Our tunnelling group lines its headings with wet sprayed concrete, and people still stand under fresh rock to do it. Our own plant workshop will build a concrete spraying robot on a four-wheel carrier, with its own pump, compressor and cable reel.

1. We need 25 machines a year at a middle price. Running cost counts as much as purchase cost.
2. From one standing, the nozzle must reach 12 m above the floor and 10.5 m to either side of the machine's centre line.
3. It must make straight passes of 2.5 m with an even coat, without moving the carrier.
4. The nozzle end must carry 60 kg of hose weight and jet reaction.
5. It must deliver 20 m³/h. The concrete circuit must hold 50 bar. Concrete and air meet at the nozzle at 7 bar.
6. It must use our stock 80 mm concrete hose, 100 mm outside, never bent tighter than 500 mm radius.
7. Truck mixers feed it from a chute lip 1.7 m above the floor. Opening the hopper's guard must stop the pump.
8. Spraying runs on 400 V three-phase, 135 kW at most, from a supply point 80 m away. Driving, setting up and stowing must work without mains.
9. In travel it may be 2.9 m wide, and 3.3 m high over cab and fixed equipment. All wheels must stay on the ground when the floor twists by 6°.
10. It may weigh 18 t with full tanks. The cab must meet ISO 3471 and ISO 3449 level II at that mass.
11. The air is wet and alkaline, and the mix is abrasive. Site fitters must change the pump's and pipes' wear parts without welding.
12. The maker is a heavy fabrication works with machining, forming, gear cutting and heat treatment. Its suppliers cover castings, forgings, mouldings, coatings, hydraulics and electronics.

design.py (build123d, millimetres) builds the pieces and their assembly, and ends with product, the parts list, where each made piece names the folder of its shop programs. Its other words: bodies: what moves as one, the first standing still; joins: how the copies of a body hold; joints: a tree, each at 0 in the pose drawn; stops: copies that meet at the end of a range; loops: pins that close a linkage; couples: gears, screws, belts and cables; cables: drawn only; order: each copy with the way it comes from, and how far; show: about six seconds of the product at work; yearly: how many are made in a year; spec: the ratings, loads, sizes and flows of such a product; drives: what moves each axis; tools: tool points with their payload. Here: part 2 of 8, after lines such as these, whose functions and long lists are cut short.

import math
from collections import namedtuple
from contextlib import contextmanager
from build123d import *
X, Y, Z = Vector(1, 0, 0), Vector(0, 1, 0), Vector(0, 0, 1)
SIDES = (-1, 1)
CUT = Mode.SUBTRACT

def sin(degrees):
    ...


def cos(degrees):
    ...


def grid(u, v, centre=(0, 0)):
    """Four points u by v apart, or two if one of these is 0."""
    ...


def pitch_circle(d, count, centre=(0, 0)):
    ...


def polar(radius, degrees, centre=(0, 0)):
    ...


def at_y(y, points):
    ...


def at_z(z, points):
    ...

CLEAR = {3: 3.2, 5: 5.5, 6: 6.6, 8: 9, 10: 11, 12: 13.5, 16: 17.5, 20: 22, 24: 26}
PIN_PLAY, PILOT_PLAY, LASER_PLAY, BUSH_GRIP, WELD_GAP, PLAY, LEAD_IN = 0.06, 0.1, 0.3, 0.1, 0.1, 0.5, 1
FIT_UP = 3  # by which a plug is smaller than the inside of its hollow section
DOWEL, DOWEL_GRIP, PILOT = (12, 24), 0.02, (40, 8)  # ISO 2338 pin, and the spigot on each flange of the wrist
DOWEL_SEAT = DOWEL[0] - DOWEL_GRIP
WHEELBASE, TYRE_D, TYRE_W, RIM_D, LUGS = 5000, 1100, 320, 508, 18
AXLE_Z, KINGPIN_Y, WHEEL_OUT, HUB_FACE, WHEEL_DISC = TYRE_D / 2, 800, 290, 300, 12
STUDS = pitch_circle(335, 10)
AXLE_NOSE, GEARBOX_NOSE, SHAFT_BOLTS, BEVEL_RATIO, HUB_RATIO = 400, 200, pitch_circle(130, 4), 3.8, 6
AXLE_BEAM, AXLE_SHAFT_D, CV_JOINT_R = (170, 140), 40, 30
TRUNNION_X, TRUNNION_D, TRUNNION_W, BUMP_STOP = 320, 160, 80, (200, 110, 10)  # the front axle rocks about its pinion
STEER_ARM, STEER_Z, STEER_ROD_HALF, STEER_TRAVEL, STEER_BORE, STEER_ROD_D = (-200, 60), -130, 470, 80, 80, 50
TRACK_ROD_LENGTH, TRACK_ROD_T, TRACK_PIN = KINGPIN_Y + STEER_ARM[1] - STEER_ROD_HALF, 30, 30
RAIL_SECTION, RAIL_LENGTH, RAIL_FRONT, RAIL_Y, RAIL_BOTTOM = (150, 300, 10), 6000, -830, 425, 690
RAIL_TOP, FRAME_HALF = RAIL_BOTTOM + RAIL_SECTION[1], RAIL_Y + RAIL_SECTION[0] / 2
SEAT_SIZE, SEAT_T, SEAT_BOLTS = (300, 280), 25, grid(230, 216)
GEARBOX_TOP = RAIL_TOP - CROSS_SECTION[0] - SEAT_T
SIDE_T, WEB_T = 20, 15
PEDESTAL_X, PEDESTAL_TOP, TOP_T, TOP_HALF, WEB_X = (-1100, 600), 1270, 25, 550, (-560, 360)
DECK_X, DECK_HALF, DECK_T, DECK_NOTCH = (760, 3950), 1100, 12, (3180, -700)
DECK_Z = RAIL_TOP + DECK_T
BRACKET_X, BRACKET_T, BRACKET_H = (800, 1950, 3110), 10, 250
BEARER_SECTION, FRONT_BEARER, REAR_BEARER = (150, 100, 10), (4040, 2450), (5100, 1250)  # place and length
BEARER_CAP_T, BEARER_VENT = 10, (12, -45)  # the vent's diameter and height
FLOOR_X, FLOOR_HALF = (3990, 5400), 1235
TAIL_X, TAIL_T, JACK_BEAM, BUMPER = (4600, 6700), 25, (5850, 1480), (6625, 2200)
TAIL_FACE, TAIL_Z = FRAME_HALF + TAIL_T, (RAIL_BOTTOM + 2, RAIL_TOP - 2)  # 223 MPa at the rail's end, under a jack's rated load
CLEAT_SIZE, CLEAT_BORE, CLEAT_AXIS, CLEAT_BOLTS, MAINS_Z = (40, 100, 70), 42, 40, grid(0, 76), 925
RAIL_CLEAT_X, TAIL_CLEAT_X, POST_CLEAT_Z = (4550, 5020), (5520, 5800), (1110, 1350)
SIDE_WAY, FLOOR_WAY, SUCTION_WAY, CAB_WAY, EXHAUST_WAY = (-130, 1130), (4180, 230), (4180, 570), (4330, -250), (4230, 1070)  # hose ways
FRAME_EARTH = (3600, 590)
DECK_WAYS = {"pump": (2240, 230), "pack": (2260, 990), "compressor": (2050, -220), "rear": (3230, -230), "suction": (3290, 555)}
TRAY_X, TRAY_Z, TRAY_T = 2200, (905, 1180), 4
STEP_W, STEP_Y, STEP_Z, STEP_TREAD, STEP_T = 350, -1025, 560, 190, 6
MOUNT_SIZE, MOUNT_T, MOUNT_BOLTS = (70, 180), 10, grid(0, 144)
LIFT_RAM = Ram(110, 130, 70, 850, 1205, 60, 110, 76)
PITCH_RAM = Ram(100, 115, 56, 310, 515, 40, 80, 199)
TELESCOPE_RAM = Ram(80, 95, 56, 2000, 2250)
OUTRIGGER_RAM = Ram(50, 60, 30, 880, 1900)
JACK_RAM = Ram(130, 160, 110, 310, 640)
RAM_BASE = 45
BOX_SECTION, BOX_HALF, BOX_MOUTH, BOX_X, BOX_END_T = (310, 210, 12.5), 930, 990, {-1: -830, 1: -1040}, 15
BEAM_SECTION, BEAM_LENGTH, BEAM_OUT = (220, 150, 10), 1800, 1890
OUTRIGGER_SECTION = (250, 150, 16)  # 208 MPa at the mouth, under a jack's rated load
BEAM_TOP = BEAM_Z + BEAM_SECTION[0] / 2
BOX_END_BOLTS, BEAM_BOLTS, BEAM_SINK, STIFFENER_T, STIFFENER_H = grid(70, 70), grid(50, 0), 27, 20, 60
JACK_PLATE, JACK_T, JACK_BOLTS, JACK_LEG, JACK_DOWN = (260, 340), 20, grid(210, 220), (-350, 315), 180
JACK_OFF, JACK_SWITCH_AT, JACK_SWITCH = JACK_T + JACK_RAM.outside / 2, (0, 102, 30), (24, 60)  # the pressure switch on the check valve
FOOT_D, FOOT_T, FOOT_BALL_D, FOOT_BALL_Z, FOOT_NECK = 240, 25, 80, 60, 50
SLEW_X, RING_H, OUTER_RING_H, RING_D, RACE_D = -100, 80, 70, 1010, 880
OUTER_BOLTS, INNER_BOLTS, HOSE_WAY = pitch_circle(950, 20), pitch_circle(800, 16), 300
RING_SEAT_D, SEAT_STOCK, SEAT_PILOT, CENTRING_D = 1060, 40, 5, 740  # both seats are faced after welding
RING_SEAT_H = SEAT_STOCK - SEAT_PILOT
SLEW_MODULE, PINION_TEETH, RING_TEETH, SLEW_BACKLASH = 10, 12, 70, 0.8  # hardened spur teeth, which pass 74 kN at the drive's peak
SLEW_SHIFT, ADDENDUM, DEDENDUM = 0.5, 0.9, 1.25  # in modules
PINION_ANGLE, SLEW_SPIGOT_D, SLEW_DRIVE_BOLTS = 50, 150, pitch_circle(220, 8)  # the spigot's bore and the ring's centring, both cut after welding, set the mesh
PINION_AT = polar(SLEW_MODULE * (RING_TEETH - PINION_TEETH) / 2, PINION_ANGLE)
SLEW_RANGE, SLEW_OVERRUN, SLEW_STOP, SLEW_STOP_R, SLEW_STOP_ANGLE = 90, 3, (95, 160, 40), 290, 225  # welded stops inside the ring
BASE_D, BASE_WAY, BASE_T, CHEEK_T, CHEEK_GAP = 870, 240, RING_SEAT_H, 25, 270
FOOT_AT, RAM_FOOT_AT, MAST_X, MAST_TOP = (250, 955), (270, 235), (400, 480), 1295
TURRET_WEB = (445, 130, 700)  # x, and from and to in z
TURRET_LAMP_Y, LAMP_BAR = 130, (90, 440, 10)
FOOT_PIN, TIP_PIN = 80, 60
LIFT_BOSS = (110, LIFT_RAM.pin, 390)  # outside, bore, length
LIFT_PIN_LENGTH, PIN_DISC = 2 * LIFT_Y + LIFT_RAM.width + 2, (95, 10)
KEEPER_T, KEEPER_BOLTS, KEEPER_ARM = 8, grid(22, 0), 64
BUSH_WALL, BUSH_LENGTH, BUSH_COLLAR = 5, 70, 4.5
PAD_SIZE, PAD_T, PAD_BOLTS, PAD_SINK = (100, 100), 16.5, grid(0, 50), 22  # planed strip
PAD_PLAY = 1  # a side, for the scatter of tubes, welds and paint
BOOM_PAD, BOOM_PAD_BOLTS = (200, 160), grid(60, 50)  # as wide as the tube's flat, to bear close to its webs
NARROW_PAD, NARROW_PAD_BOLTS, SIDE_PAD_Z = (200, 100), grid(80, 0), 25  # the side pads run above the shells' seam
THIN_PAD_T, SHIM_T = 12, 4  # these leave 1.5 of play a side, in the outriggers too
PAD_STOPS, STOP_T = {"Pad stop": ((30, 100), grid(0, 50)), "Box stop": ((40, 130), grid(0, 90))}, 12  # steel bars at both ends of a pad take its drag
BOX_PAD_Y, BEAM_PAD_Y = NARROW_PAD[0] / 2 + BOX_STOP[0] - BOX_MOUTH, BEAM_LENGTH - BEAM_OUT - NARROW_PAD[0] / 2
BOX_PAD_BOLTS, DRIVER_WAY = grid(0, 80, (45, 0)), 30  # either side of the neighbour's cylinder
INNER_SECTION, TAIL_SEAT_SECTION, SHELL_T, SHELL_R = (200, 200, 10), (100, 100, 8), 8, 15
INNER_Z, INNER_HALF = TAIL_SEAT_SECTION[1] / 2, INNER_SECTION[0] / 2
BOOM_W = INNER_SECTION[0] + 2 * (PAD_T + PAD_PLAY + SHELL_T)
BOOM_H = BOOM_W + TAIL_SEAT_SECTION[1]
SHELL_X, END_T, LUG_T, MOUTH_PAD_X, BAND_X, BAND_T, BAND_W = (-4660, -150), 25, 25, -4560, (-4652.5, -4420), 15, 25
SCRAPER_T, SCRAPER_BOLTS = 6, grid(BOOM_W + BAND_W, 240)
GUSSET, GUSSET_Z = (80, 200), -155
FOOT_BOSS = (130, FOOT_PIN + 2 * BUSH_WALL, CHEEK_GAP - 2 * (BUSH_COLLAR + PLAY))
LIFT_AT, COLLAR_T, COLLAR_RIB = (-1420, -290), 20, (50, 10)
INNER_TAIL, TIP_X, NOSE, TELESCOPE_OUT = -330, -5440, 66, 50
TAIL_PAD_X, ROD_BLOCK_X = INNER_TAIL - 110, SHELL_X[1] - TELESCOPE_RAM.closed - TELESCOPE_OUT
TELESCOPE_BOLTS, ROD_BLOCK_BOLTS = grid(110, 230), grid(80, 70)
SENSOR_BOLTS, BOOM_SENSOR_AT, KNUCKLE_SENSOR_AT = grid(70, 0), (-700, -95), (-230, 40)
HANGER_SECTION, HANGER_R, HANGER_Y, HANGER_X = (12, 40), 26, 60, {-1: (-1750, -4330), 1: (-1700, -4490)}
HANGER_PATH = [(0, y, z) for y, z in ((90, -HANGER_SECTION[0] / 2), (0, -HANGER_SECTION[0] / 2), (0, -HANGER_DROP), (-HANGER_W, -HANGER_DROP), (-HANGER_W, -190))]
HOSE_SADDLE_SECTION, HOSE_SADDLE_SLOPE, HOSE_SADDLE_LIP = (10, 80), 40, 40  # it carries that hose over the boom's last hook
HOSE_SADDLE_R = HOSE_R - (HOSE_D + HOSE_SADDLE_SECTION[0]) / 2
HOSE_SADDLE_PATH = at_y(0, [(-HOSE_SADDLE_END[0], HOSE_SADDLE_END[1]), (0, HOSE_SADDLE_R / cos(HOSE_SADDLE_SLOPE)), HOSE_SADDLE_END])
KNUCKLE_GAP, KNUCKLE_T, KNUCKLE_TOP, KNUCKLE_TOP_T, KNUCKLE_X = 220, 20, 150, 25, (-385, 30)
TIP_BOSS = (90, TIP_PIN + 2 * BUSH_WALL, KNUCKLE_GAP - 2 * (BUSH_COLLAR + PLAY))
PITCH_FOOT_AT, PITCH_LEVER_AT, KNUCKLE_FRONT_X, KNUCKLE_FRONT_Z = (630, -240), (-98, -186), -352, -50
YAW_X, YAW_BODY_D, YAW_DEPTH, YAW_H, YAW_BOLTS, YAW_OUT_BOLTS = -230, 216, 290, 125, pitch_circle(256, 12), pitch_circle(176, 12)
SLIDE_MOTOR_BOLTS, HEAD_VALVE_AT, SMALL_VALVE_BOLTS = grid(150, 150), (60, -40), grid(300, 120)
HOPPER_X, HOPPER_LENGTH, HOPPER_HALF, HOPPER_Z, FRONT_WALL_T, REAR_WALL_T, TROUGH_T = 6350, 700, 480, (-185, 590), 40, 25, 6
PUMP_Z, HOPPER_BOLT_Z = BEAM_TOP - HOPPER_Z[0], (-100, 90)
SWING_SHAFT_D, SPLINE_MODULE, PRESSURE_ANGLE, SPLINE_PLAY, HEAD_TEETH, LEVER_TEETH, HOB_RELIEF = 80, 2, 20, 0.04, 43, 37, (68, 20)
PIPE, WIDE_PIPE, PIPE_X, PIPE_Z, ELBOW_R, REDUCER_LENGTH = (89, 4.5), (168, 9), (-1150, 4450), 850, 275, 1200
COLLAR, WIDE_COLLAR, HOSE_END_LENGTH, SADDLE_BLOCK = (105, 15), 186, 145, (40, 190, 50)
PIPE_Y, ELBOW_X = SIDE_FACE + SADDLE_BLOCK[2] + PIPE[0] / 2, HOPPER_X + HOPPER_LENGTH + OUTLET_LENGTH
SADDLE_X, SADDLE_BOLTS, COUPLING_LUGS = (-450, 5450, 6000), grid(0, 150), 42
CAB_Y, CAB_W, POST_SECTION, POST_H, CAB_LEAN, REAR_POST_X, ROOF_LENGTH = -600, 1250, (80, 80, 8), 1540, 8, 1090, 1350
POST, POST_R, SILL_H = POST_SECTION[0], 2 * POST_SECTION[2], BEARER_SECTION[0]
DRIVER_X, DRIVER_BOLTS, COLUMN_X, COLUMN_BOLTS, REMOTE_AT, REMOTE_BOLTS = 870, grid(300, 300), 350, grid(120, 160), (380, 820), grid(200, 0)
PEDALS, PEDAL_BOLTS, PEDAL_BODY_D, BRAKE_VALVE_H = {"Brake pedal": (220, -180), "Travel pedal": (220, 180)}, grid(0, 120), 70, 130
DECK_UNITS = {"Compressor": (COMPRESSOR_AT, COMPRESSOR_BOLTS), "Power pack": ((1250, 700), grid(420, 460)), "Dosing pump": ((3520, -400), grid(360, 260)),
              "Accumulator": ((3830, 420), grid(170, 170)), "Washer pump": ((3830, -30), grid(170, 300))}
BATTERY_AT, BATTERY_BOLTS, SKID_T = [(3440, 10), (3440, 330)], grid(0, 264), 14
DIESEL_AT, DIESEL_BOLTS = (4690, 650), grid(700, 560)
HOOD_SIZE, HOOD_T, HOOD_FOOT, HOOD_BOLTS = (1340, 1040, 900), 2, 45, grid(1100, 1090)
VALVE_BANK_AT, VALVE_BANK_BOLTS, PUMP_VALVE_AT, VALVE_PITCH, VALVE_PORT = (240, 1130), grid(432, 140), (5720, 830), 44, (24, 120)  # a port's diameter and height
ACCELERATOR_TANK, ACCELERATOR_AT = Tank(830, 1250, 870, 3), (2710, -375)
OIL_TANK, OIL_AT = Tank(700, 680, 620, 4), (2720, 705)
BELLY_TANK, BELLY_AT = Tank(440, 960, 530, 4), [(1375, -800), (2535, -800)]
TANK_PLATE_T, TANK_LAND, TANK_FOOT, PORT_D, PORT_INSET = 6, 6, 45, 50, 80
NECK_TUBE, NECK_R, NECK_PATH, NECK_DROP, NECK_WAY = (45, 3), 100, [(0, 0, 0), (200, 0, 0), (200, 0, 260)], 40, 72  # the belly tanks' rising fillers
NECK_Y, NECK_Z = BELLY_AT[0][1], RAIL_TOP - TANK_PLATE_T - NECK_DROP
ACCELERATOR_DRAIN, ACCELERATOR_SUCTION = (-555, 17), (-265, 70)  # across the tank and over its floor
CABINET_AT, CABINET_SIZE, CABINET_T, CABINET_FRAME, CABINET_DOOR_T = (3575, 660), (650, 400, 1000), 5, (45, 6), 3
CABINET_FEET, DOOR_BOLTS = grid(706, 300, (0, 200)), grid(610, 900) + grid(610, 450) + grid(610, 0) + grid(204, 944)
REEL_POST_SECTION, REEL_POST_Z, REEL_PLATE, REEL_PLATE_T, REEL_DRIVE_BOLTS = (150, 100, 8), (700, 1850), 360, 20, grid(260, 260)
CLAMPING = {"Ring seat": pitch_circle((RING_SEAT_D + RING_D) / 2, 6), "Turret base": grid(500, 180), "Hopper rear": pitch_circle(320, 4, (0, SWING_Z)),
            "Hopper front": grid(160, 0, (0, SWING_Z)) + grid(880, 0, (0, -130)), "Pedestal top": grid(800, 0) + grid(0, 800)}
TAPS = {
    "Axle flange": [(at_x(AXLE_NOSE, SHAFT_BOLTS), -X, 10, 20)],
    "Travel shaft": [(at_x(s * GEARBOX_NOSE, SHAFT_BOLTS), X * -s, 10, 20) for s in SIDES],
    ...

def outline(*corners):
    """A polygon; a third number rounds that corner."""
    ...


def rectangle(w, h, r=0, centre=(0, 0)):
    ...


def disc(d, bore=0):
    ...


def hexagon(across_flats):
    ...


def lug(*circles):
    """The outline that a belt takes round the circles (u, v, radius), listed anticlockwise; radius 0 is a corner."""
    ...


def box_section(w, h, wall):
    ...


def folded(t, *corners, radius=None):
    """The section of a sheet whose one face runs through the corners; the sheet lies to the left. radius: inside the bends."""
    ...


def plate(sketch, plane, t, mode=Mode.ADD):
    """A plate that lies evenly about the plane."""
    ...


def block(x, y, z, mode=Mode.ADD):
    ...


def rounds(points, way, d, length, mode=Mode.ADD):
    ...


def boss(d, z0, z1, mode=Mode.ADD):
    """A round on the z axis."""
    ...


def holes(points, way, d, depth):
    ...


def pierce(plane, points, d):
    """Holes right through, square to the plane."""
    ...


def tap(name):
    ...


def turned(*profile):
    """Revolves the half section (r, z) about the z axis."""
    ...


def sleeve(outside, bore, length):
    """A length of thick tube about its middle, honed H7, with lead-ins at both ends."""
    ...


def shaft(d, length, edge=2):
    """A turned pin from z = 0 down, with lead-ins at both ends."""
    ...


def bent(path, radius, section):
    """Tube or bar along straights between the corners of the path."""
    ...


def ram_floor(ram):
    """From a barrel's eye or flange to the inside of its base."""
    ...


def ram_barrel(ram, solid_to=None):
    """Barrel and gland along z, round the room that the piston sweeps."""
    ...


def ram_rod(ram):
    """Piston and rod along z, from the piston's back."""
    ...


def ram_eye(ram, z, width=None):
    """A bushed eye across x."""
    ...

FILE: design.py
def make_pedestal_top():
    front, rear = PEDESTAL_X[0] - 5 - SLEW_X, PEDESTAL_X[1] + 20 - SLEW_X
    with BuildPart() as p:
        extrude(outline((front, -TOP_HALF, 30), (rear, -TOP_HALF, 30), (rear, TOP_HALF, 30), (front, TOP_HALF, 30)), TOP_T)
        pierce(Plane.XY, [(0, 0)], HOSE_WAY)
        pierce(Plane.XY, [PINION_AT], SLEW_SPIGOT_D)
        pierce(Plane.XY, CLAMPING["Pedestal top"], CLEAR[6])
        pierce(Plane.XY, OUTER_BOLTS, CLEAR[24])  # the taps run out here
        pierce(Plane.XY, [(PINION_AT[0] + u, PINION_AT[1] + v) for u, v in SLEW_DRIVE_BOLTS], 16)
    return p.part


def make_ring_seat():
    with BuildPart() as p:
        extrude(disc(RING_SEAT_D, RACE_D), SEAT_STOCK)
        boss(RING_D + 2 * PILOT_PLAY, RING_SEAT_H, SEAT_STOCK, CUT)
        pierce(Plane.XY, OUTER_BOLTS, 20)
        pierce(Plane.XY, CLAMPING["Ring seat"], CLEAR[6])
    return p.part


def make_deck_bracket():
    with BuildPart() as p:
        plate(outline((0, 0), (0, -BRACKET_H), (130, -BRACKET_H, 30), (DECK_HALF - FRAME_HALF - 20, -60, 20), (DECK_HALF - FRAME_HALF - 20, 0)), Plane.YZ, BRACKET_T)
        pierce(Plane.YZ, [(PIPE_Y - FRAME_HALF, PIPE_Z - RAIL_TOP)], COLLAR[0] + 7)
        pierce(Plane.YZ, [(-NECK_Y - FRAME_HALF, NECK_Z - RAIL_TOP)], NECK_WAY)
    return p.part


def tank_bolts(tank):
    return grid(tank.length - 120, tank.width + TANK_FOOT + 5)


def make_deck():
    (front, rear), (notch_x, notch_y) = DECK_X, DECK_NOTCH
    standing = [*DECK_UNITS.values(), (ACCELERATOR_AT, tank_bolts(ACCELERATOR_TANK)), (OIL_AT, tank_bolts(OIL_TANK)), (CABINET_AT, CABINET_FEET),
                *[(at, BATTERY_BOLTS) for at in BATTERY_AT], *[(at, [(v, u) for u, v in tank_bolts(BELLY_TANK)]) for at in BELLY_AT]]
    with BuildPart() as p:
        extrude(outline((front, -DECK_HALF, 20), (notch_x, -DECK_HALF, 10), (notch_x, notch_y, 20), (rear, notch_y, 20), (rear, DECK_HALF, 20), (front, DECK_HALF, 20)), DECK_T)
        pierce(Plane.XY, [(x + u, y + v) for (x, y), pattern in standing for u, v in pattern], 10)
        pierce(Plane.XY, [FRAME_EARTH], CLEAR[10])
        pierce(Plane.XY, DECK_WAYS.values(), 140)
        plate(rectangle(CABINET_SIZE[0] - 50, 280, 30, (CABINET_AT[0], CABINET_AT[1] + 235)), Plane.XY, 2 * DECK_T, CUT)  # under the cabinet's glands
    return p.part


def make_front_bearer():
    with BuildPart() as p:
        plate(box_section(*BEARER_SECTION), Plane.ZX, FRONT_BEARER[1])
    return p.part


def make_rear_bearer():
    with BuildPart() as p:
        plate(box_section(*BEARER_SECTION), Plane.ZX, REAR_BEARER[1])
    return p.part


def make_bearer_cap():
    """Let into the tube's end, under the outer wall of a cab post; it stands on the tube's floor."""
    (h, w, wall), (vent, vent_z) = BEARER_SECTION, BEARER_VENT
    with BuildPart() as p:
        plate(rectangle(w - 2 * wall - FIT_UP, h - 2 * wall - FIT_UP, wall, (0, -FIT_UP / 2)), Plane.XZ, BEARER_CAP_T)
        pierce(Plane.XZ, [(0, vent_z)], vent)
    return p.part


def make_floor():
    front, rear = FLOOR_X
    with BuildPart() as p:
        extrude(outline((0, -FLOOR_HALF), (REAR_POST_X + POST, -FLOOR_HALF, 20), (rear - front, -600, 20), (rear - front, FLOOR_HALF, 20), (0, FLOOR_HALF)), DECK_T)
        pierce(Plane.XY, [(DIESEL_AT[0] - front + u, DIESEL_AT[1] + v) for u, v in DIESEL_BOLTS], 10)
        pierce(Plane.XY, [(DIESEL_AT[0] - front + u, DIESEL_AT[1] + v) for u, v in HOOD_BOLTS], 8)
        pierce(Plane.XY, [(x + u, CAB_Y + v) for x, pattern in ((DRIVER_X, DRIVER_BOLTS), (COLUMN_X, COLUMN_BOLTS)) for u, v in pattern], 10)
        pierce(Plane.XY, [(x - front, y) for x, y in (FLOOR_WAY, SUCTION_WAY, CAB_WAY, EXHAUST_WAY)], 140)
        pierce(Plane.XY, [(x + u, CAB_Y + y + v) for x, y in PEDALS.values() for u, v in PEDAL_BOLTS], 8)
        pierce(Plane.XY, [(x, CAB_Y + y) for x, y in PEDALS.values()], PEDAL_BODY_D + 1)
    return p.part


def make_tail_plate():
    (front, rear), (bottom, top) = TAIL_X, TAIL_Z
    with BuildPart() as p:
        plate(outline((front, bottom, 20), (5300, bottom), (5450, BEAM_TOP), (rear, BEAM_TOP), (rear, 800, 20), (6450, top, 60), (front, top, 20)), Plane.XZ, TAIL_T)
        pierce(Plane.XZ, [(x + u, MAINS_Z + v) for x in TAIL_CLEAT_X for u, v in CLEAT_BOLTS], 8)
        pierce(Plane.XZ, [(HOPPER_X + FRONT_WALL_T / 2, PUMP_Z + z) for z in HOPPER_BOLT_Z], CLEAR[16])
        pierce(Plane.XZ, [(x, PIPE_Z + v) for x in SADDLE_X[1:] for _, v in SADDLE_BOLTS] + [(PUMP_VALVE_AT[0] + u, PUMP_VALVE_AT[1] + v) for u, v in SMALL_VALVE_BOLTS], 10)
    return p.part


def make_jack_beam():
    with BuildPart() as p:
        plate(box_section(*BEAM_SECTION), Plane.ZX, JACK_BEAM[1])
    return p.part


def make_bumper():
    with BuildPart() as p:
        plate(box_section(*BEAM_SECTION), Plane.ZX, BUMPER[1])
    return p.part


def make_bumper_cap():
    with BuildPart() as p:
        plate(rectangle(BEAM_SECTION[1] - 8, BEAM_SECTION[0] - 8, 16), Plane.XZ, STEP_T)
    return p.part


def make_jack_plate():
    with BuildPart() as p:
        plate(rectangle(*JACK_PLATE, 20), Plane.XZ, JACK_T)
        pierce(Plane.XZ, JACK_BOLTS, 16)
    return p.part


def pad_holes(y, pattern, d):
    """Through all four walls of a tube that lies along y."""
    pierce(Plane.XY, [(v, y + u) for u, v in pattern], d)
    pierce(Plane.YZ, [(y + u, v) for u, v in pattern], d)


def stop_bolts(name, pad_length):
    """The bolts of a pad's two stops, from the pad's middle."""
    (width, _), pattern = PAD_STOPS[name]
    return [(s * (pad_length + width) / 2, v) for s in SIDES for _, v in pattern]


def make_outrigger_box():
    stops = stop_bolts("Box stop", NARROW_PAD[0])
    with BuildPart() as p:
        extrude(Plane.ZX.offset(-BOX_MOUTH) * box_section(*BOX_SECTION), BOX_MOUTH + BOX_HALF)
        pad_holes(BOX_PAD_Y, BOX_PAD_BOLTS, CLEAR[6])
        pad_holes(BOX_PAD_Y, stops, CLEAR[12])
        pierce(Plane.YZ, [(-BOX_PAD_Y - u, v) for u, v in BOX_PAD_BOLTS + stops if u > 0], DRIVER_WAY)  # to the other box's screws
    return p.part


def make_box_stiffener():
    """Bridges the box's wall where the extended beam's pads bear on it."""
    h, w, wall = BOX_SECTION
    with BuildPart() as p:
        plate(outline((-w / 2, h / 2 - wall), (w / 2, h / 2 - wall), (w / 2, h / 2 + STIFFENER_H, 25), (-w / 2, h / 2 + STIFFENER_H, 25)), Plane.XZ, STIFFENER_T)
        plate(rectangle(w + WELD_GAP, h + WELD_GAP, 2 * wall), Plane.XZ, STIFFENER_T, CUT)
    return p.part


def make_box_end():
    with BuildPart() as p:
        plate(rectangle(BOX_SECTION[1] - 12, BOX_SECTION[0] - 12, 22), Plane.XZ, BOX_END_T)
        pierce(Plane.XZ, BOX_END_BOLTS, CLEAR[10])
        pierce(Plane.XZ, [(0, 0)], 40)  # hose way
    return p.part


def make_outrigger_beam():
    with BuildPart() as p:
        extrude(Plane.ZX * box_section(*OUTRIGGER_SECTION), BEAM_LENGTH)
        rod_end = BOX_HALF - OUTRIGGER_RAM.closed - OUTRIGGER_RAM.stroke + BEAM_OUT
        with Locations(*[(u, rod_end, OUTRIGGER_SECTION[0] / 2) for u, _ in BEAM_BOLTS]):  # sunk, to pass under the stop at the mouth
            CounterSinkHole(CLEAR[12] / 2, BEAM_SINK / 2, OUTRIGGER_SECTION[2], counter_sink_angle=90)
        pad_holes(BEAM_OUT + BEAM_PAD_Y, NARROW_PAD_BOLTS, 8)
    return p.part


def make_tray_wall():
    with BuildPart() as p:
        extrude(folded(TRAY_T, (0, DECK_HALF + DECK_NOTCH[1] - 30), (0, 0), (TRAY_X - DECK_NOTCH[0], 0), radius=8), TRAY_Z[1] - TRAY_Z[0])
        pierce(Plane.YZ, [(DECK_HALF + ACCELERATOR_AT[1] + ACCELERATOR_DRAIN[0], DECK_Z + TANK_PLATE_T + ACCELERATOR_DRAIN[1] - TRAY_Z[0])], 40)  # for the drain
        plate(rectangle(NECK_WAY, 2 * (NECK_Z - TRAY_Z[0]) + NECK_WAY, 25, (DECK_HALF + NECK_Y, 0)), Plane.YZ, 4 * TRAY_T, CUT)  # for the fuel filler
    return p.part


def make_step():
    with BuildPart() as p:
        plate(folded(STEP_T, (0, RAIL_TOP + 110 - STEP_Z), (0, 0), (STEP_TREAD, 0), radius=10), Plane.XZ, STEP_W)
        pierce(Plane.XY, [(x, y) for x in (70, 140) for y in range(-120, 121, 60)], 30)
    return p.part


def make_mounting_pad():
    with BuildPart() as p:
        extrude(rectangle(*MOUNT_SIZE, 5), MOUNT_T)
        pierce(Plane.XY, MOUNT_BOLTS, 8)
    return p.part


def make_reel_post():
    with BuildPart() as p:
        extrude(box_section(*REEL_POST_SECTION), REEL_POST_Z[1] - REEL_POST_Z[0])
        holes(at_y(REEL_POST_SECTION[1] / 2, [(v, z - REEL_POST_Z[0]) for z in POST_CLEAT_Z for _, v in CLEAT_BOLTS]), -Y, 8, REEL_POST_SECTION[2])
    return p.part


def make_reel_plate():
    with BuildPart() as p:
        plate(rectangle(REEL_PLATE, REEL_PLATE, 30), Plane.XZ, REEL_PLATE_T)
        pierce(Plane.XZ, REEL_DRIVE_BOLTS, CLEAR[16])
    return p.part


# ---------------------------------------------------------------- running gear and jacks, bought


def axle_body(tail):
    """Beam, differential, kingpin yokes and steering cylinder; the pinion's nose runs from x = tail."""
    x, swept = STEER_ARM[0], STEER_TRAVEL + 20
    plate(rectangle(*AXLE_BEAM, 30), Plane.XZ, 2 * KINGPIN_Y - 240)
    revolve(outline((0, -220), (60, -220), (170, -90), (170, 90), (60, 220), (0, 220)), Axis.Y)
    rounds([(tail, 0, 0)], X, TRUNNION_D, AXLE_NOSE - 31 - tail)
    rounds([(x, -300, STEER_Z)], Y, STEER_BORE + 16, 600)
    for s in SIDES:
        plate(lug((x, STEER_Z, 40), (-50, -30, 30)), Plane.XZ.offset(s * 260), 50)
        block((-60, 60), (s * (KINGPIN_Y - 150), s * (KINGPIN_Y - 100)), (-140, 140))
        for z in (-140, 100.2):
            extrude(Plane.XY.offset(z) * lug((0, s * KINGPIN_Y, 60), (0, s * (KINGPIN_Y - 90), 59)), 39.8)
        pierce(Plane.XY, [(0, s * KINGPIN_Y)], 50.2)
    holes([(0, 0, 0)], X, 60.2, AXLE_NOSE)
    holes([(149.8, 0, 0)], X, 80.4, 20.4)
    pierce(Plane.XZ, [(0, 0)], AXLE_SHAFT_D + 0.2)
    holes([(0, -40.2, 0)], Y, 240.4, 80.4)  # room for the crown wheel
    pierce(Plane.XZ, [(x, STEER_Z)], STEER_ROD_D + 0.2)
    holes([(x, -swept, STEER_Z)], Y, STEER_BORE, 2 * swept)


def make_axle_housing():
    pad_top = RAIL_BOTTOM - SEAT_T - AXLE_Z
    with BuildPart() as p:
        axle_body(0)
        for s in SIDES:
            block((-50, 50), (s * RAIL_Y - 90, s * RAIL_Y + 90), (40, pad_top - 25))
            block((-145, 145), (s * RAIL_Y - 135, s * RAIL_Y + 135), (pad_top - 25, pad_top))
            pierce(Plane.XY, [(u, s * RAIL_Y + v) for u, v in SEAT_BOLTS], CLEAR[20])
    return p.part


def make_rocking_axle_housing():
    with BuildPart() as p:
        axle_body(-TRUNNION_X - TRUNNION_W / 2)
        for s in SIDES:
            plate(disc(TRUNNION_D + 40, 100), Plane.YZ.offset(s * (TRUNNION_X - TRUNNION_W / 2 - 10.2)), 20)  # thrust collars
    return p.part


def make_trunnion_bracket():
    top = GEARBOX_TOP - AXLE_Z
    with BuildPart() as p:
        plate(lug((0, 0, 110), (120, top, 0), (-120, top, 0)), Plane.YZ, TRUNNION_W)
        block((-145, 145), (-135, 135), (top - 25, top))
        pierce(Plane.YZ, [(0, 0)], TRUNNION_D + 0.2)
        pierce(Plane.XY, SEAT_BOLTS, CLEAR[20])
    return p.part


def make_axle_shaft():
    half = KINGPIN_Y - CV_JOINT_R - PLAY
    with BuildPart() as p:
        revolve(outline((0, -half), (4, -half), (AXLE_SHAFT_D / 2, 30 - half), (AXLE_SHAFT_D / 2, half - 30), (4, half), (0, half)), Axis.Y)
        plate(disc(240), Plane.XZ, 80)
    return p.part


def track_fork(at):
    """Slot and pin for a track rod's eye."""
    plate(rectangle(110, 110, centre=at), Plane.XY.offset(STEER_Z), TRACK_ROD_T + 0.4, CUT)
    rounds([(*at, STEER_Z - TRACK_ROD_T)], Z, TRACK_PIN, 2 * TRACK_ROD_T)


def make_steering_rod():
    x = STEER_ARM[0]
    with BuildPart() as p:
        for s in SIDES:
            plate(rectangle(70, 110, 15, (x, s * (STEER_ROD_HALF - 25))), Plane.XY.offset(STEER_Z), 2 * TRACK_ROD_T)
            track_fork((x, s * STEER_ROD_HALF))
        rounds([(x, 60 - STEER_ROD_HALF, STEER_Z)], Y, STEER_ROD_D, 2 * (STEER_ROD_HALF - 60))
        rounds([(x, -20, STEER_Z)], Y, STEER_BORE - 0.2, 40)
    return p.part


def make_track_rod():
    with BuildPart() as p:
        plate(lug((0, 0, 26), (TRACK_ROD_LENGTH, 0, 26)), Plane.XY, TRACK_ROD_T)
        pierce(Plane.XY, [(0, 0), (TRACK_ROD_LENGTH, 0)], TRACK_PIN + 0.1)
    return p.part


def make_axle_flange():
    with BuildPart() as p:
        revolve(outline((120.5, 0), (120.5, 30), (150, 30), (150, 40), (170, 40), (170, 30), (AXLE_NOSE - 30, 30), (AXLE_NOSE - 30, 80), (AXLE_NOSE, 80), (AXLE_NOSE, 0)), Axis.X)
        tap("Axle flange")
    return p.part

def steering_knuckle():
    pin = (STEER_ARM[0], -STEER_ARM[1])
    boss(150, -100, 100)
    boss(50, -140, 140)
    rounds([(0, -40, 0)], -Y, 140, 90)
    rounds([(0, -130, 0)], -Y, 300, 40)  # wet brake
    rounds([(0, -170, 0)], -Y, 120, 170)
    rounds([(0, -340, 0)], -Y, 160, 20)
    extrude(Plane.XY.offset(STEER_Z + TRACK_ROD_T) * lug((0, 0, 55), (*pin, 32)), 40)  # steering arm
    plate(lug((pin[0] + 60, pin[1] + 18, 30), (*pin, 30)), Plane.XY.offset(STEER_Z), 2 * TRACK_ROD_T)
    track_fork(pin)
    holes([(0, 0, 0)], -Y, AXLE_SHAFT_D + 0.2, 360)
    plate(lug((0, 0, CV_JOINT_R + 2), (60, 80, 0), (-60, 80, 0)), Plane.XY, 2 * (CV_JOINT_R + 2), CUT)


def make_steering_knuckle():
    with BuildPart() as p:
        steering_knuckle()
    return p.part


def make_mirrored_knuckle():
    with BuildPart() as p:
        steering_knuckle()
        mirror(about=Plane.YZ, mode=Mode.REPLACE)
    return p.part


def make_wheel_hub():
    with BuildPart() as p:
        revolve(outline((60.1, -170.2), (150, -170.2), (150, 25 - HUB_FACE), (195, 25 - HUB_FACE), (195, -HUB_FACE), (140, -HUB_FACE), (140, -400), (115, -425), (0, -425),
                        (0, -360.2), (80.2, -360.2), (80.2, -339.8), (60.1, -339.8)), Axis.Y)
        rounds(at_y(-HUB_FACE, STUDS), -Y, 22, 45)
        rounds(at_y(-425, pitch_circle(190, 8) + [(0, 0)]), -Y, 20, 8)  # the planet cover's screws and oil plug
        rounds([(0, 0, 0)], -Y, AXLE_SHAFT_D, 380)  # sun shaft, with its joint on the kingpin's axis
        Sphere(CV_JOINT_R, rotation=(90, 0, 0))
    return p.part


def make_wheel():
    crown, half, rim, inner = TYRE_D / 2 - 25, TYRE_W / 2, RIM_D / 2, WHEEL_OUT - HUB_FACE
    with BuildPart() as p:
        revolve(outline((140.5, inner - WHEEL_DISC), (rim - 25, inner - WHEEL_DISC), (rim - 12, -half + 40), (rim + 20, -half + 25), (rim + 110, -half, 120), (crown, -half + 5, 50), (crown, half - 5, 50), (rim + 110, half, 120),
                        (rim + 20, half - 25), (rim - 12, half - 40), (rim - 25, inner), (140.5, inner)), Axis.Y)
        for s in SIDES:
            bar = outline((crown - 50, s * 10), (crown + 25, s * 10), (crown + 25, s * (half - 35)), (crown - 10, s * (half - 2)), (crown - 50, s * (half - 2)))
            extrude([face for k in range(LUGS) for face in (Rot(0, 360 * (k + (s > 0) / 2) / LUGS, 0) * bar).faces()], 45, both=True)
        revolve(rectangle(60, TYRE_W, centre=(TYRE_D / 2 + 30, 0)), Axis.Y, mode=CUT)
        pierce(Plane.XZ, STUDS, 26)
    return p.part


def make_wheel_nut():
    with BuildPart() as p:
        boss(46, 0, 6)
        extrude(hexagon(32), 27)
        boss(22, 0, 27, CUT)
    return p.part


def make_travel_drive():
    top = GEARBOX_TOP - AXLE_Z
    with BuildPart() as p:
        plate(rectangle(160, top + 130, 50, (0, (top - 150) / 2)), Plane.YZ, 170)
        block((-145, 145), (-135, 135), (top - 25, top))
        rounds([(31 - GEARBOX_NOSE, 0, 0)], X, 160, 2 * (GEARBOX_NOSE - 31))
        rounds([(0, 70, 0)], Y, 170, 230)  # hydrostatic motor
        pierce(Plane.XY, SEAT_BOLTS, CLEAR[20])
        pierce(Plane.YZ, [(0, 0)], 60.2)
        holes([(-10.2, 0, 0)], X, 80.4, 20.4)
    return p.part


def make_travel_shaft():
    side = [(10, 40), (10, 30), (GEARBOX_NOSE - 30, 30), (GEARBOX_NOSE - 30, 80), (GEARBOX_NOSE, 80), (GEARBOX_NOSE, 0)]
    with BuildPart() as p:
        revolve(outline(*[(-x, r) for x, r in side[::-1]], *side), Axis.X)
        tap("Travel shaft")
    return p.part


def make_drive_shaft():
    half = (WHEELBASE / 2 - AXLE_NOSE - GEARBOX_NOSE) / 2
    side = [(80, half), (80, half - 12), (45, half - 12), (45, half - 150), (28, half - 180), (38, half - 260)]
    with BuildPart() as p:
        revolve(outline((-half, 0), *[(-x, r) for r, x in side], *[(x, r) for r, x in side[::-1]], (half, 0)), Axis.X)
        pierce(Plane.YZ, SHAFT_BOLTS, CLEAR[10])
    return p.part


def make_outrigger_barrel():
    with BuildPart() as p:
        extrude(rectangle(100, 100, 10), 25)
        ram_barrel(OUTRIGGER_RAM)
        tap("Outrigger barrel")
    return p.part


def make_outrigger_rod():
    end = OUTRIGGER_RAM.closed - RAM_BASE
    with BuildPart() as p:
        ram_rod(OUTRIGGER_RAM)
        block((-42, 42), (-25, OUTRIGGER_SECTION[0] / 2 - OUTRIGGER_SECTION[2]), (end - 20, end + 20))
        tap("Outrigger rod")
    return p.part


def make_jack_leg():
    length, top = JACK_LEG[1] - JACK_LEG[0], JACK_LEG[1]
    with BuildPart() as p:
        extrude(rectangle(JACK_RAM.outside, JACK_RAM.outside, 20), length)
        plate(rectangle(*JACK_PLATE, 20, (0, top)), Plane.XZ.offset(JACK_OFF - JACK_T / 2), JACK_T)
        block((-40, 40), (80, 120), (30, 130))  # check valve
        holes(at_y(-JACK_OFF, [(u, top + v) for u, v in JACK_BOLTS]), Y, CLEAR[16], JACK_T)
        ram_barrel(JACK_RAM, solid_to=length)
        tap("Jack leg")
    return p.part


def make_jack_switch():
    with BuildPart() as p:
        boss(12, -12, 0)
        extrude(hexagon(27), 14)
        boss(JACK_SWITCH[0], 0, JACK_SWITCH[1])
    return p.part


def make_jack_rod():
    ball = JACK_RAM.closed - RAM_BASE
    with BuildPart() as p:
        ram_rod(JACK_RAM)
        extrude(Plane.XY.offset(ball) * disc(JACK_RAM.bore, FOOT_NECK), -FOOT_BALL_D / 2, mode=CUT)
        with Locations((0, 0, ball)):
            Sphere(FOOT_BALL_D / 2)
    return p.part


def make_jack_foot():
    """Its socket is closed round the rod's ball, on which it tilts 20 degrees."""
    socket, top = JACK_RAM.rod / 2 - 1, FOOT_BALL_Z + FOOT_BALL_D / 4
    with BuildPart() as p:
        turned((0, 0), (FOOT_D / 2, 0), (FOOT_D / 2, FOOT_T, 5), (socket, FOOT_T + 6), (socket, top, 4), (0, top))
        with Locations((0, 0, FOOT_BALL_Z)):
            Sphere(FOOT_BALL_D / 2 + 0.1, mode=CUT)
    return p.part


# ---------------------------------------------------------------- slewing ring and turret


def make_outer_ring():
    race = RACE_D / 2
    with BuildPart() as p:
        turned((race, 0), (RING_D / 2, 0), (RING_D / 2, OUTER_RING_H), (race, OUTER_RING_H), (race, 52), (race + 12, 52), (race + 12, 28), (race, 28))
        pierce(Plane.XY, OUTER_BOLTS, CLEAR[20])
    return p.part


def slew_teeth(teeth, inward, outward, thicker=0):
    """Involute teeth that reach so many modules in and out; for the ring they are its gaps. One points along the line of centres."""
    m, pressure, involute = SLEW_MODULE, math.radians(PRESSURE_ANGLE), lambda a: math.tan(a) - a
    pitch, width = m * teeth / 2, m * (math.pi / 2 + 2 * SLEW_SHIFT * math.tan(pressure)) + thicker
    base, root, tip = pitch * math.cos(pressure), pitch + m * (SLEW_SHIFT - inward), pitch + m * (SLEW_SHIFT + outward)
    foot, middles = max(base, root), [PINION_ANGLE + 360 * k / teeth for k in range(teeth + 1)]
    half = lambda r: math.degrees(width / 2 / pitch + involute(pressure) - involute(math.acos(min(base / r, 1))))
    with BuildSketch() as s:
        with BuildLine():
            for middle, following in zip(middles, middles[1:]):
                for side in SIDES:
                    ThreePointArc(*[polar(r, middle + side * half(r)) for r in (foot, (foot + tip) / 2, tip)])
                    if root < foot:
                        Line(*[polar(r, middle + side * half(r)) for r in (root, foot)])
                CenterArc((0, 0), tip, middle - half(tip), 2 * half(tip))
                CenterArc((0, 0), root, middle + half(root), following - middle - 2 * half(root))
        make_face()
    return s.sketch


def make_inner_ring():
    race = RACE_D / 2 - 0.2
    with BuildPart() as p:
        turned((0, 10), (race, 10), (race, 28.2), (race + 12, 28.2), (race + 12, 51.8), (race, 51.8), (race, RING_H), (0, RING_H))
        extrude(slew_teeth(RING_TEETH, ADDENDUM, DEDENDUM, SLEW_BACKLASH), RING_H, dir=Z, mode=CUT)
        boss(CENTRING_D, RING_H - SEAT_PILOT - 1, RING_H, CUT)
        tap("Inner ring")
    return p.part


def make_slew_motor():
    seat, spigot = TOP_T + RING_SEAT_H, (SLEW_SPIGOT_D - PILOT_PLAY) / 2
    with BuildPart() as p:
        turned((30.1, seat), (spigot - LEAD_IN, seat), (spigot, seat - LEAD_IN), (spigot, 0), (130, 0), (130, -20), (88, -20), (88, -200), (75, -210), (75, -290), (55, -300), (55, -430),
               (0, -430), (0, -120.2), (45.2, -120.2), (45.2, -99.8), (30.1, -99.8))
        pierce(Plane.XY, SLEW_DRIVE_BOLTS, CLEAR[16])
    return p.part


def make_slew_pinion():
    seat = TOP_T + RING_SEAT_H
    with BuildPart() as p:
        turned((0, -120), (45, -120), (45, -100), (30, -100), (30, seat + 12), (0, seat + 12))
        extrude(Plane.XY.offset(seat + 12) * slew_teeth(PINION_TEETH, DEDENDUM, ADDENDUM), 6 * SLEW_MODULE, dir=Z)
    return p.part


def make_turret_base():
    with BuildPart() as p:
        extrude(disc(BASE_D, BASE_WAY), BASE_T)
        extrude(disc(CENTRING_D - 2 * PILOT_PLAY, BASE_WAY), -SEAT_PILOT)
        pierce(Plane.XY, INNER_BOLTS, CLEAR[20])
        pierce(Plane.XY, CLAMPING["Turret base"], CLEAR[6])
    return p.part


def make_slew_stop():
    """One hangs on edge under the turret, and meets one of the two that lie flat on the pedestal."""
    with BuildPart() as p:
        plate(rectangle(*SLEW_STOP[:2], 5), Plane.XY, SLEW_STOP[2])
    return p.part


def keeper_hole(at, angle):
    return [(at[0] + KEEPER_ARM * cos(angle), at[1] + KEEPER_ARM * sin(angle))]


def make_turret_cheek():
    (x, z), (front, rear) = FOOT_AT, MAST_X
    with BuildPart() as p:
        plate(outline((-400, 0), (400, 0), (rear, 200, 200), (rear, MAST_TOP), (front, MAST_TOP), (front - 10, z + 140, 40), (x - 150, z + 140, 130), (x - 150, z - 200, 300),
                      (-20, 405, 600), (-400, 80, 60)), Plane.XZ, CHEEK_T)
        pierce(Plane.XZ, [FOOT_AT], FOOT_PIN)
        pierce(Plane.XZ, [RAM_FOOT_AT], LIFT_BOSS[0] + WELD_GAP)
        pierce(Plane.XZ, keeper_hole(FOOT_AT, -90), 8)
    return p.part


def make_turret_web():
    with BuildPart() as p:
        plate(rectangle(CHEEK_GAP, TURRET_WEB[2] - TURRET_WEB[1]), Plane.YZ, WEB_T)
        pierce(Plane.YZ, SENSOR_BOLTS, 6)
    return p.part


def make_lamp_bar():
    with BuildPart() as p:
        extrude(rectangle(*LAMP_BAR[:2], 10), LAMP_BAR[2])
        pierce(Plane.XY, [(u, s * TURRET_LAMP_Y + v) for s in SIDES for u, v in MOUNT_BOLTS], 8)
    return p.part


def make_lift_boss():
    with BuildPart() as p:
        sleeve(*LIFT_BOSS)
        pierce(Plane.YZ, [(0, 0)], CLEAR[12])
    return p.part


def make_lift_pin():
    with BuildPart() as p:
        shaft(LIFT_RAM.pin - PIN_PLAY, LIFT_PIN_LENGTH)
        pierce(Plane.YZ, [(0, -LIFT_PIN_LENGTH / 2)], CLEAR[12])
        holes([(0, 0, 0)], -Z, 16, 35)
        holes([(0, 0, -LIFT_PIN_LENGTH)], Z, 16, 35)
    return p.part


def make_pin_disc():
    with BuildPart() as p:
        extrude(disc(PIN_DISC[0], CLEAR[16]), PIN_DISC[1])
    return p.part


def kept_pin(d, length):
    """An f7 pin for H8 bores, tapped at one end for its keeper."""
    shaft(d - PIN_PLAY, length)
    holes(at_z(0, KEEPER_BOLTS), -Z, 8, 16)


def make_foot_pin():
    with BuildPart() as p:
        kept_pin(FOOT_PIN, CHEEK_GAP + 2 * CHEEK_T)
    return p.part


def make_tip_pin():
    with BuildPart() as p:
        kept_pin(TIP_PIN, KNUCKLE_GAP + 2 * KNUCKLE_T)
    return p.part


def make_pitch_pin():
    with BuildPart() as p:
        kept_pin(PITCH_RAM.pin, KNUCKLE_GAP + 2 * KNUCKLE_T)
    return p.part


def make_keeper():
    with BuildPart() as p:
        extrude(lug((0, 0, 32), (KEEPER_ARM, 0, 14)), KEEPER_T)
        pierce(Plane.XY, KEEPER_BOLTS + [(KEEPER_ARM, 0)], CLEAR[8])
    return p.part


def flanged_bush(pin):
    """The bore is oversize by the grip, which closes it in the boss."""
    bore, seat = (pin + BUSH_GRIP) / 2 + 0.02, pin / 2 + BUSH_WALL + BUSH_GRIP / 2
    turned((bore + 1, BUSH_COLLAR), (bore, BUSH_COLLAR - 1), (bore, 1 - BUSH_LENGTH), (bore + 1, -BUSH_LENGTH), (seat - 1, -BUSH_LENGTH), (seat, 2 - BUSH_LENGTH), (seat, 0),
           (pin / 2 + 14, 0), (pin / 2 + 14, BUSH_COLLAR))


def make_foot_bush():
    with BuildPart() as p:
        flanged_bush(FOOT_PIN)
    return p.part


def make_tip_bush():
    with BuildPart() as p:
        flanged_bush(TIP_PIN)
    return p.part


def make_lift_barrel():
    with BuildPart() as p:
        ram_eye(LIFT_RAM, 0)
        block((-45, 45), (-125, -50), (640, 800))  # counterbalance valve
        ram_barrel(LIFT_RAM)
    return p.part


def make_lift_rod():
    with BuildPart() as p:
        ram_rod(LIFT_RAM)
        ram_eye(LIFT_RAM, LIFT_RAM.closed - ram_floor(LIFT_RAM))
    return p.part


# ---------------------------------------------------------------- boom


def mouth_holes(plane, pad_length, middle=0):
    """For a pad's two screws, and the bolts of its stops."""
    x = MOUTH_PAD_X - SHELL_X[0]
    pierce(plane, [(x + u, middle + v) for u, v in PAD_BOLTS], CLEAR[6])
    pierce(plane, [(x + (pad_length - PAD_SIZE[0]) / 2 + u, middle + v) for u, v in stop_bolts("Pad stop", pad_length)], CLEAR[12])


def boom_shell(side, pad_length):
    """Half of the outer boom, folded from one strip; side 1 is the upper one."""
    w, h = BOOM_W / 2, BOOM_H / 2
    extrude(Plane.YZ * folded(SHELL_T, (side * w, 0), (side * w, side * h), (-side * w, side * h), (-side * w, 0), radius=SHELL_R), SHELL_X[1] - SHELL_X[0], dir=X)
    mouth_holes(Plane.XY, pad_length)


def make_upper_boom_shell():
    with BuildPart() as p:
        boom_shell(1, PAD_SIZE[0])
        mouth_holes(Plane.XZ, PAD_SIZE[0], INNER_Z)
    return p.part


def make_lower_boom_shell():
    with BuildPart() as p:
        boom_shell(-1, BOOM_PAD[0])
        holes(at_y(-BOOM_W / 2, [(BOOM_SENSOR_AT[0] - SHELL_X[0] + u, BOOM_SENSOR_AT[1]) for u, _ in SENSOR_BOLTS]), Y, 6, SHELL_T)
    return p.part


def make_boom_end():
    with BuildPart() as p:
        plate(rectangle(BOOM_W + 14, BOOM_H + 20, 20), Plane.YZ, END_T)
        pierce(Plane.YZ, TELESCOPE_BOLTS, CLEAR[16])
        pierce(Plane.YZ, [(0, TELESCOPE_BOLTS[0][1])], 40)  # hose way
    return p.part


def make_foot_lug():
    front = SHELL_X[1] + END_T
    with BuildPart() as p:
        plate(lug((0, 0, 110), (front, BOOM_H / 2 - 10, 0), (front, 10 - BOOM_H / 2, 0)), Plane.XZ, LUG_T)
        pierce(Plane.XZ, [(0, 0)], FOOT_BOSS[0] + WELD_GAP)
    return p.part


def greased_boss(outside, bore, length):
    """A nipple feeds the room between the two bushes."""
    sleeve(outside, bore, length)
    holes([(0, 0, 0)], X, 8, outside)


def make_foot_boss():
    with BuildPart() as p:
        greased_boss(*FOOT_BOSS)
    return p.part


def make_tip_boss():
    with BuildPart() as p:
        greased_boss(*TIP_BOSS)
    return p.part


def make_collar_plate():
    height = -LIFT_AT[1]
    with BuildPart() as p:
        plate(lug((0, 0, 95), (190, height - 120, 20), (190, height + 120, 20), (-30, height + 215, 55), (-200, height + 120, 20), (-200, height - 120, 20)), Plane.XZ, COLLAR_T)
        pierce(Plane.XZ, [(0, 0)], LIFT_BOSS[0] + WELD_GAP)
        pierce(Plane.XZ, [(-30, height + 220)], 40)  # lifting eye
    return p.part


def make_collar_rib():
    height, (width, t) = -LIFT_AT[1], COLLAR_RIB
    with BuildPart() as p:
        plate(folded(t, (-203, height - 100), (-203, height + 120), (-75, height + 228), radius=2 * t), Plane.XZ, width)
    return p.part


def make_mouth_band():
    """One of two mitred halves: each is laid against two faces of the welded boom, whatever their size, and the mitres are welded last."""
    w, h, far = BOOM_W / 2, BOOM_H / 2, 2 * BAND_W
    with BuildPart() as p:
        plate(rectangle(BOOM_W + 2 * BAND_W, BOOM_H + 2 * BAND_W, 35), Plane.YZ, BAND_T)
        plate(rectangle(BOOM_W + WELD_GAP, BOOM_H + WELD_GAP, SHELL_R + SHELL_T), Plane.YZ, BAND_T, CUT)
        pierce(Plane.YZ, SCRAPER_BOLTS, 8)
        plate(outline((w - far, h - far), (w + far, h + far), (w + far, -h - far), (-w - far, -h - far), (far - w, far - h)), Plane.YZ, BAND_T, CUT)
    return p.part


def make_band_gusset():
    with BuildPart() as p:
        plate(outline((0, 0), (0, GUSSET[1]), (-10, GUSSET[1]), (-GUSSET[0], 20, 10), (-GUSSET[0], 0)), Plane.YZ, BAND_T)
    return p.part


def make_hose_hanger():
    with BuildPart() as p:
        bent(HANGER_PATH, HANGER_R, rectangle(*HANGER_SECTION))
    return p.part


def make_hose_saddle():
    with BuildPart() as p:
        bent(HOSE_SADDLE_PATH, HOSE_SADDLE_R, rectangle(*HOSE_SADDLE_SECTION))
    return p.part


def make_inner_boom():
    length = INNER_TAIL - TIP_X + NOSE
    with BuildPart() as p:
        extrude(Plane.YZ.offset(-NOSE) * box_section(*INNER_SECTION), length)
        pierce(Plane.XZ, [(0, 0)], TIP_BOSS[0])
        pierce(Plane.XZ, [(TAIL_PAD_X - TIP_X + u, SIDE_PAD_Z) for u, _ in NARROW_PAD_BOLTS], 8)
        holes(at_z(INNER_HALF, [(TAIL_PAD_X - TIP_X + u, v) for u, v in BOOM_PAD_BOLTS]), -Z, 8, INNER_SECTION[2])
        holes(at_z(INNER_HALF, [(ROD_BLOCK_X - TIP_X + u, v) for u, v in ROD_BLOCK_BOLTS]), -Z, CLEAR[16], INNER_SECTION[2])
    return p.part


def make_tail_seat():
    with BuildPart() as p:
        plate(box_section(*TAIL_SEAT_SECTION), Plane.YZ, BOOM_PAD[0])
        holes(at_z(-TAIL_SEAT_SECTION[1] / 2, BOOM_PAD_BOLTS), Z, 8, TAIL_SEAT_SECTION[2])
    return p.part


def make_pitch_lug():
    with BuildPart() as p:
        plate(lug((0, 0, 45), (35, 235, 15), (-135, 235, 15)), Plane.XZ, KNUCKLE_T)
        pierce(Plane.XZ, [(0, 0)], PITCH_RAM.pin)
        pierce(Plane.XZ, keeper_hole((0, 0), 90), 8)
    return p.part


def make_slide_pad():
    with BuildPart() as p:
        extrude(rectangle(*PAD_SIZE), PAD_T)
        pierce(Plane.XY, PAD_BOLTS, 6)
    return p.part


def stop_bar(name):
    size, pattern = PAD_STOPS[name]
    extrude(rectangle(*size, 3), STOP_T)
    pierce(Plane.XY, pattern, 12)


def make_pad_stop():
    with BuildPart() as p:
        stop_bar("Pad stop")
    return p.part


def make_box_stop():
    with BuildPart() as p:
        stop_bar("Box stop")
    return p.part


def sunk_pad(size, pattern):
    extrude(rectangle(*size), THIN_PAD_T)
    with Locations(*at_z(THIN_PAD_T, pattern)):
        CounterSinkHole(CLEAR[8] / 2, PAD_SINK / 2, counter_sink_angle=90)


def make_tail_pad():
    with BuildPart() as p:
        sunk_pad(BOOM_PAD, BOOM_PAD_BOLTS)
    return p.part


def make_narrow_pad():
    with BuildPart() as p:
        sunk_pad(NARROW_PAD, NARROW_PAD_BOLTS)
    return p.part


def make_box_pad():
    with BuildPart() as p:
        extrude(rectangle(*NARROW_PAD), THIN_PAD_T)
        pierce(Plane.XY, BOX_PAD_BOLTS, 6)
    return p.part


def make_tail_shim():
    with BuildPart() as p:
        extrude(rectangle(*BOOM_PAD, 3), SHIM_T)
        pierce(Plane.XY, BOOM_PAD_BOLTS, CLEAR[8])
    return p.part


def make_narrow_shim():
    with BuildPart() as p:
        extrude(rectangle(*NARROW_PAD, 3), SHIM_T)
        pierce(Plane.XY, NARROW_PAD_BOLTS + BOX_PAD_BOLTS, CLEAR[8])
    return p.part


def make_scraper_half():
    """Keeps set rebound on the inner boom out of the pads."""
    w, h = BOOM_W / 2 + BAND_W, BOOM_H / 2 + BAND_W
    with BuildPart() as p:
        plate(outline((PLAY, -h), (w, -h, 35), (w, h, 35), (PLAY, h)), Plane.YZ, SCRAPER_T)
        plate(rectangle(2 * (INNER_HALF + PAD_PLAY), 2 * (INNER_HALF + PAD_PLAY), 2 * INNER_SECTION[2], (0, INNER_Z)), Plane.YZ, SCRAPER_T, CUT)
        pierce(Plane.YZ, SCRAPER_BOLTS[2:], CLEAR[8])
    return p.part


def make_mouth_block():
    with BuildPart() as p:
        extrude(rectangle(*BOOM_PAD, centre=((BOOM_PAD[0] - PAD_SIZE[0]) / 2, 0)), PAD_T + TAIL_SEAT_SECTION[1])
        holes(at_z(0, PAD_BOLTS), Z, 6, 18)
    return p.part


def make_telescope_barrel():
    with BuildPart() as p:
        extrude(rectangle(150, 280, 15, (0, -INNER_Z)), 25)
        ram_barrel(TELESCOPE_RAM)
        tap("Telescope barrel")
    return p.part


def make_telescope_rod():
    end = TELESCOPE_RAM.closed - RAM_BASE
    with BuildPart() as p:
        ram_rod(TELESCOPE_RAM)
        block((-55, 55), (-45, INNER_HALF - INNER_SECTION[2]), (end - 65, end + 65))
        tap("Telescope rod")
    return p.part


def make_angle_sensor():
    with BuildPart() as p:
        extrude(rectangle(90, 50, 8), 8)
        boss(46, 0, 35)
        pierce(Plane.XY, SENSOR_BOLTS, CLEAR[6])
    return p.part


# ---------------------------------------------------------------- knuckle


def make_knuckle_cheek():
    with BuildPart() as p:
        plate(lug((0, 0, 85), (KNUCKLE_X[1] - 10, KNUCKLE_TOP, 0), (KNUCKLE_X[0] + 10, KNUCKLE_TOP, 0), (KNUCKLE_X[0] + 40, -40, 30), (*PITCH_LEVER_AT, 50)), Plane.XZ, KNUCKLE_T)
        pierce(Plane.XZ, [(0, 0)], TIP_PIN)
        pierce(Plane.XZ, [PITCH_LEVER_AT], PITCH_RAM.pin)
        pierce(Plane.XZ, keeper_hole((0, 0), 180) + keeper_hole(PITCH_LEVER_AT, 90), 8)
        pierce(Plane.XZ, [(KNUCKLE_SENSOR_AT[0] + u, KNUCKLE_SENSOR_AT[1]) for u, _ in SENSOR_BOLTS], 6)
    return p.part


def make_knuckle_top():
    front, rear = (x - YAW_X for x in KNUCKLE_X)
    with BuildPart() as p:
        extrude(outline((front, -150, 20), (rear, -150, 20), (rear, 150, 20), (front, 150, 20)), KNUCKLE_TOP_T)
        pierce(Plane.XY, [(0, 0)], YAW_BODY_D + 1)
        pierce(Plane.XY, YAW_BOLTS, 16)
    return p.part


def make_knuckle_front():
    with BuildPart() as p:
        plate(rectangle(KNUCKLE_GAP, KNUCKLE_TOP - KNUCKLE_FRONT_Z), Plane.YZ, KNUCKLE_T)
    return p.part


def make_pitch_barrel():
    with BuildPart() as p:
        ram_eye(PITCH_RAM, 0)
        block((-40, 40), (45, 105), (120, 240))  # double holding valve
        ram_barrel(PITCH_RAM)
    return p.part


def make_pitch_rod():
    with BuildPart() as p:
        ram_rod(PITCH_RAM)
        ram_eye(PITCH_RAM, PITCH_RAM.closed - ram_floor(PITCH_RAM), KNUCKLE_GAP - 1)
    return p.part


def rotor_room(d, z0, z1):
    """The room in a rotary unit for its shaft and the shaft's thrust collar."""
    boss(d + 0.2, z0, z1, CUT)
    boss(d + 20.4, z0 - 0.2, z0 + 20.2, CUT)


def rotor(d, z0, z1):
    boss(d, z0, z1)
    boss(d + 20, z0, z0 + 20)


def dowel_at(pattern):
    """On a flange's bolt circle, between two bolts."""
    return (math.hypot(*pattern[0]), 0)


def piloted_flange(name):
    """Tapped holes and spigot of an actuator's flange, and the hole that the dowel slips into."""
    points, way, *_ = TAPS[name][0]
    z = points[0][2]
    tap(name)
    rounds([(0, 0, z)], -way, PILOT[0] - PIN_PLAY, PILOT[1])
    holes([(*dowel_at([points[0][:2]]), z)], way, DOWEL[0] + PILOT_PLAY, DOWEL[1] / 2 + LEAD_IN)


def flange_holes(plane, pattern, d):
    """Bolt holes, and the reamed holes for the spigot and the dowel."""
    pierce(plane, pattern, CLEAR[d])
    pierce(plane, [(0, 0)], PILOT[0])
    pierce(plane, [dowel_at(pattern)], DOWEL_SEAT)


def make_yaw_housing():
    with BuildPart() as p:
        boss(YAW_BODY_D, -YAW_DEPTH, 0)
        boss(290, 0, 25)
        boss(YAW_BODY_D, 25, YAW_H - 31)
        pierce(Plane.XY, YAW_BOLTS, CLEAR[16])
        rotor_room(100, -200, YAW_H)
    return p.part


def make_yaw_shaft():
    with BuildPart() as p:
        rotor(100, -200, YAW_H)
        boss(YAW_BODY_D, YAW_H - 30, YAW_H)
        piloted_flange("Yaw shaft")
    return p.part
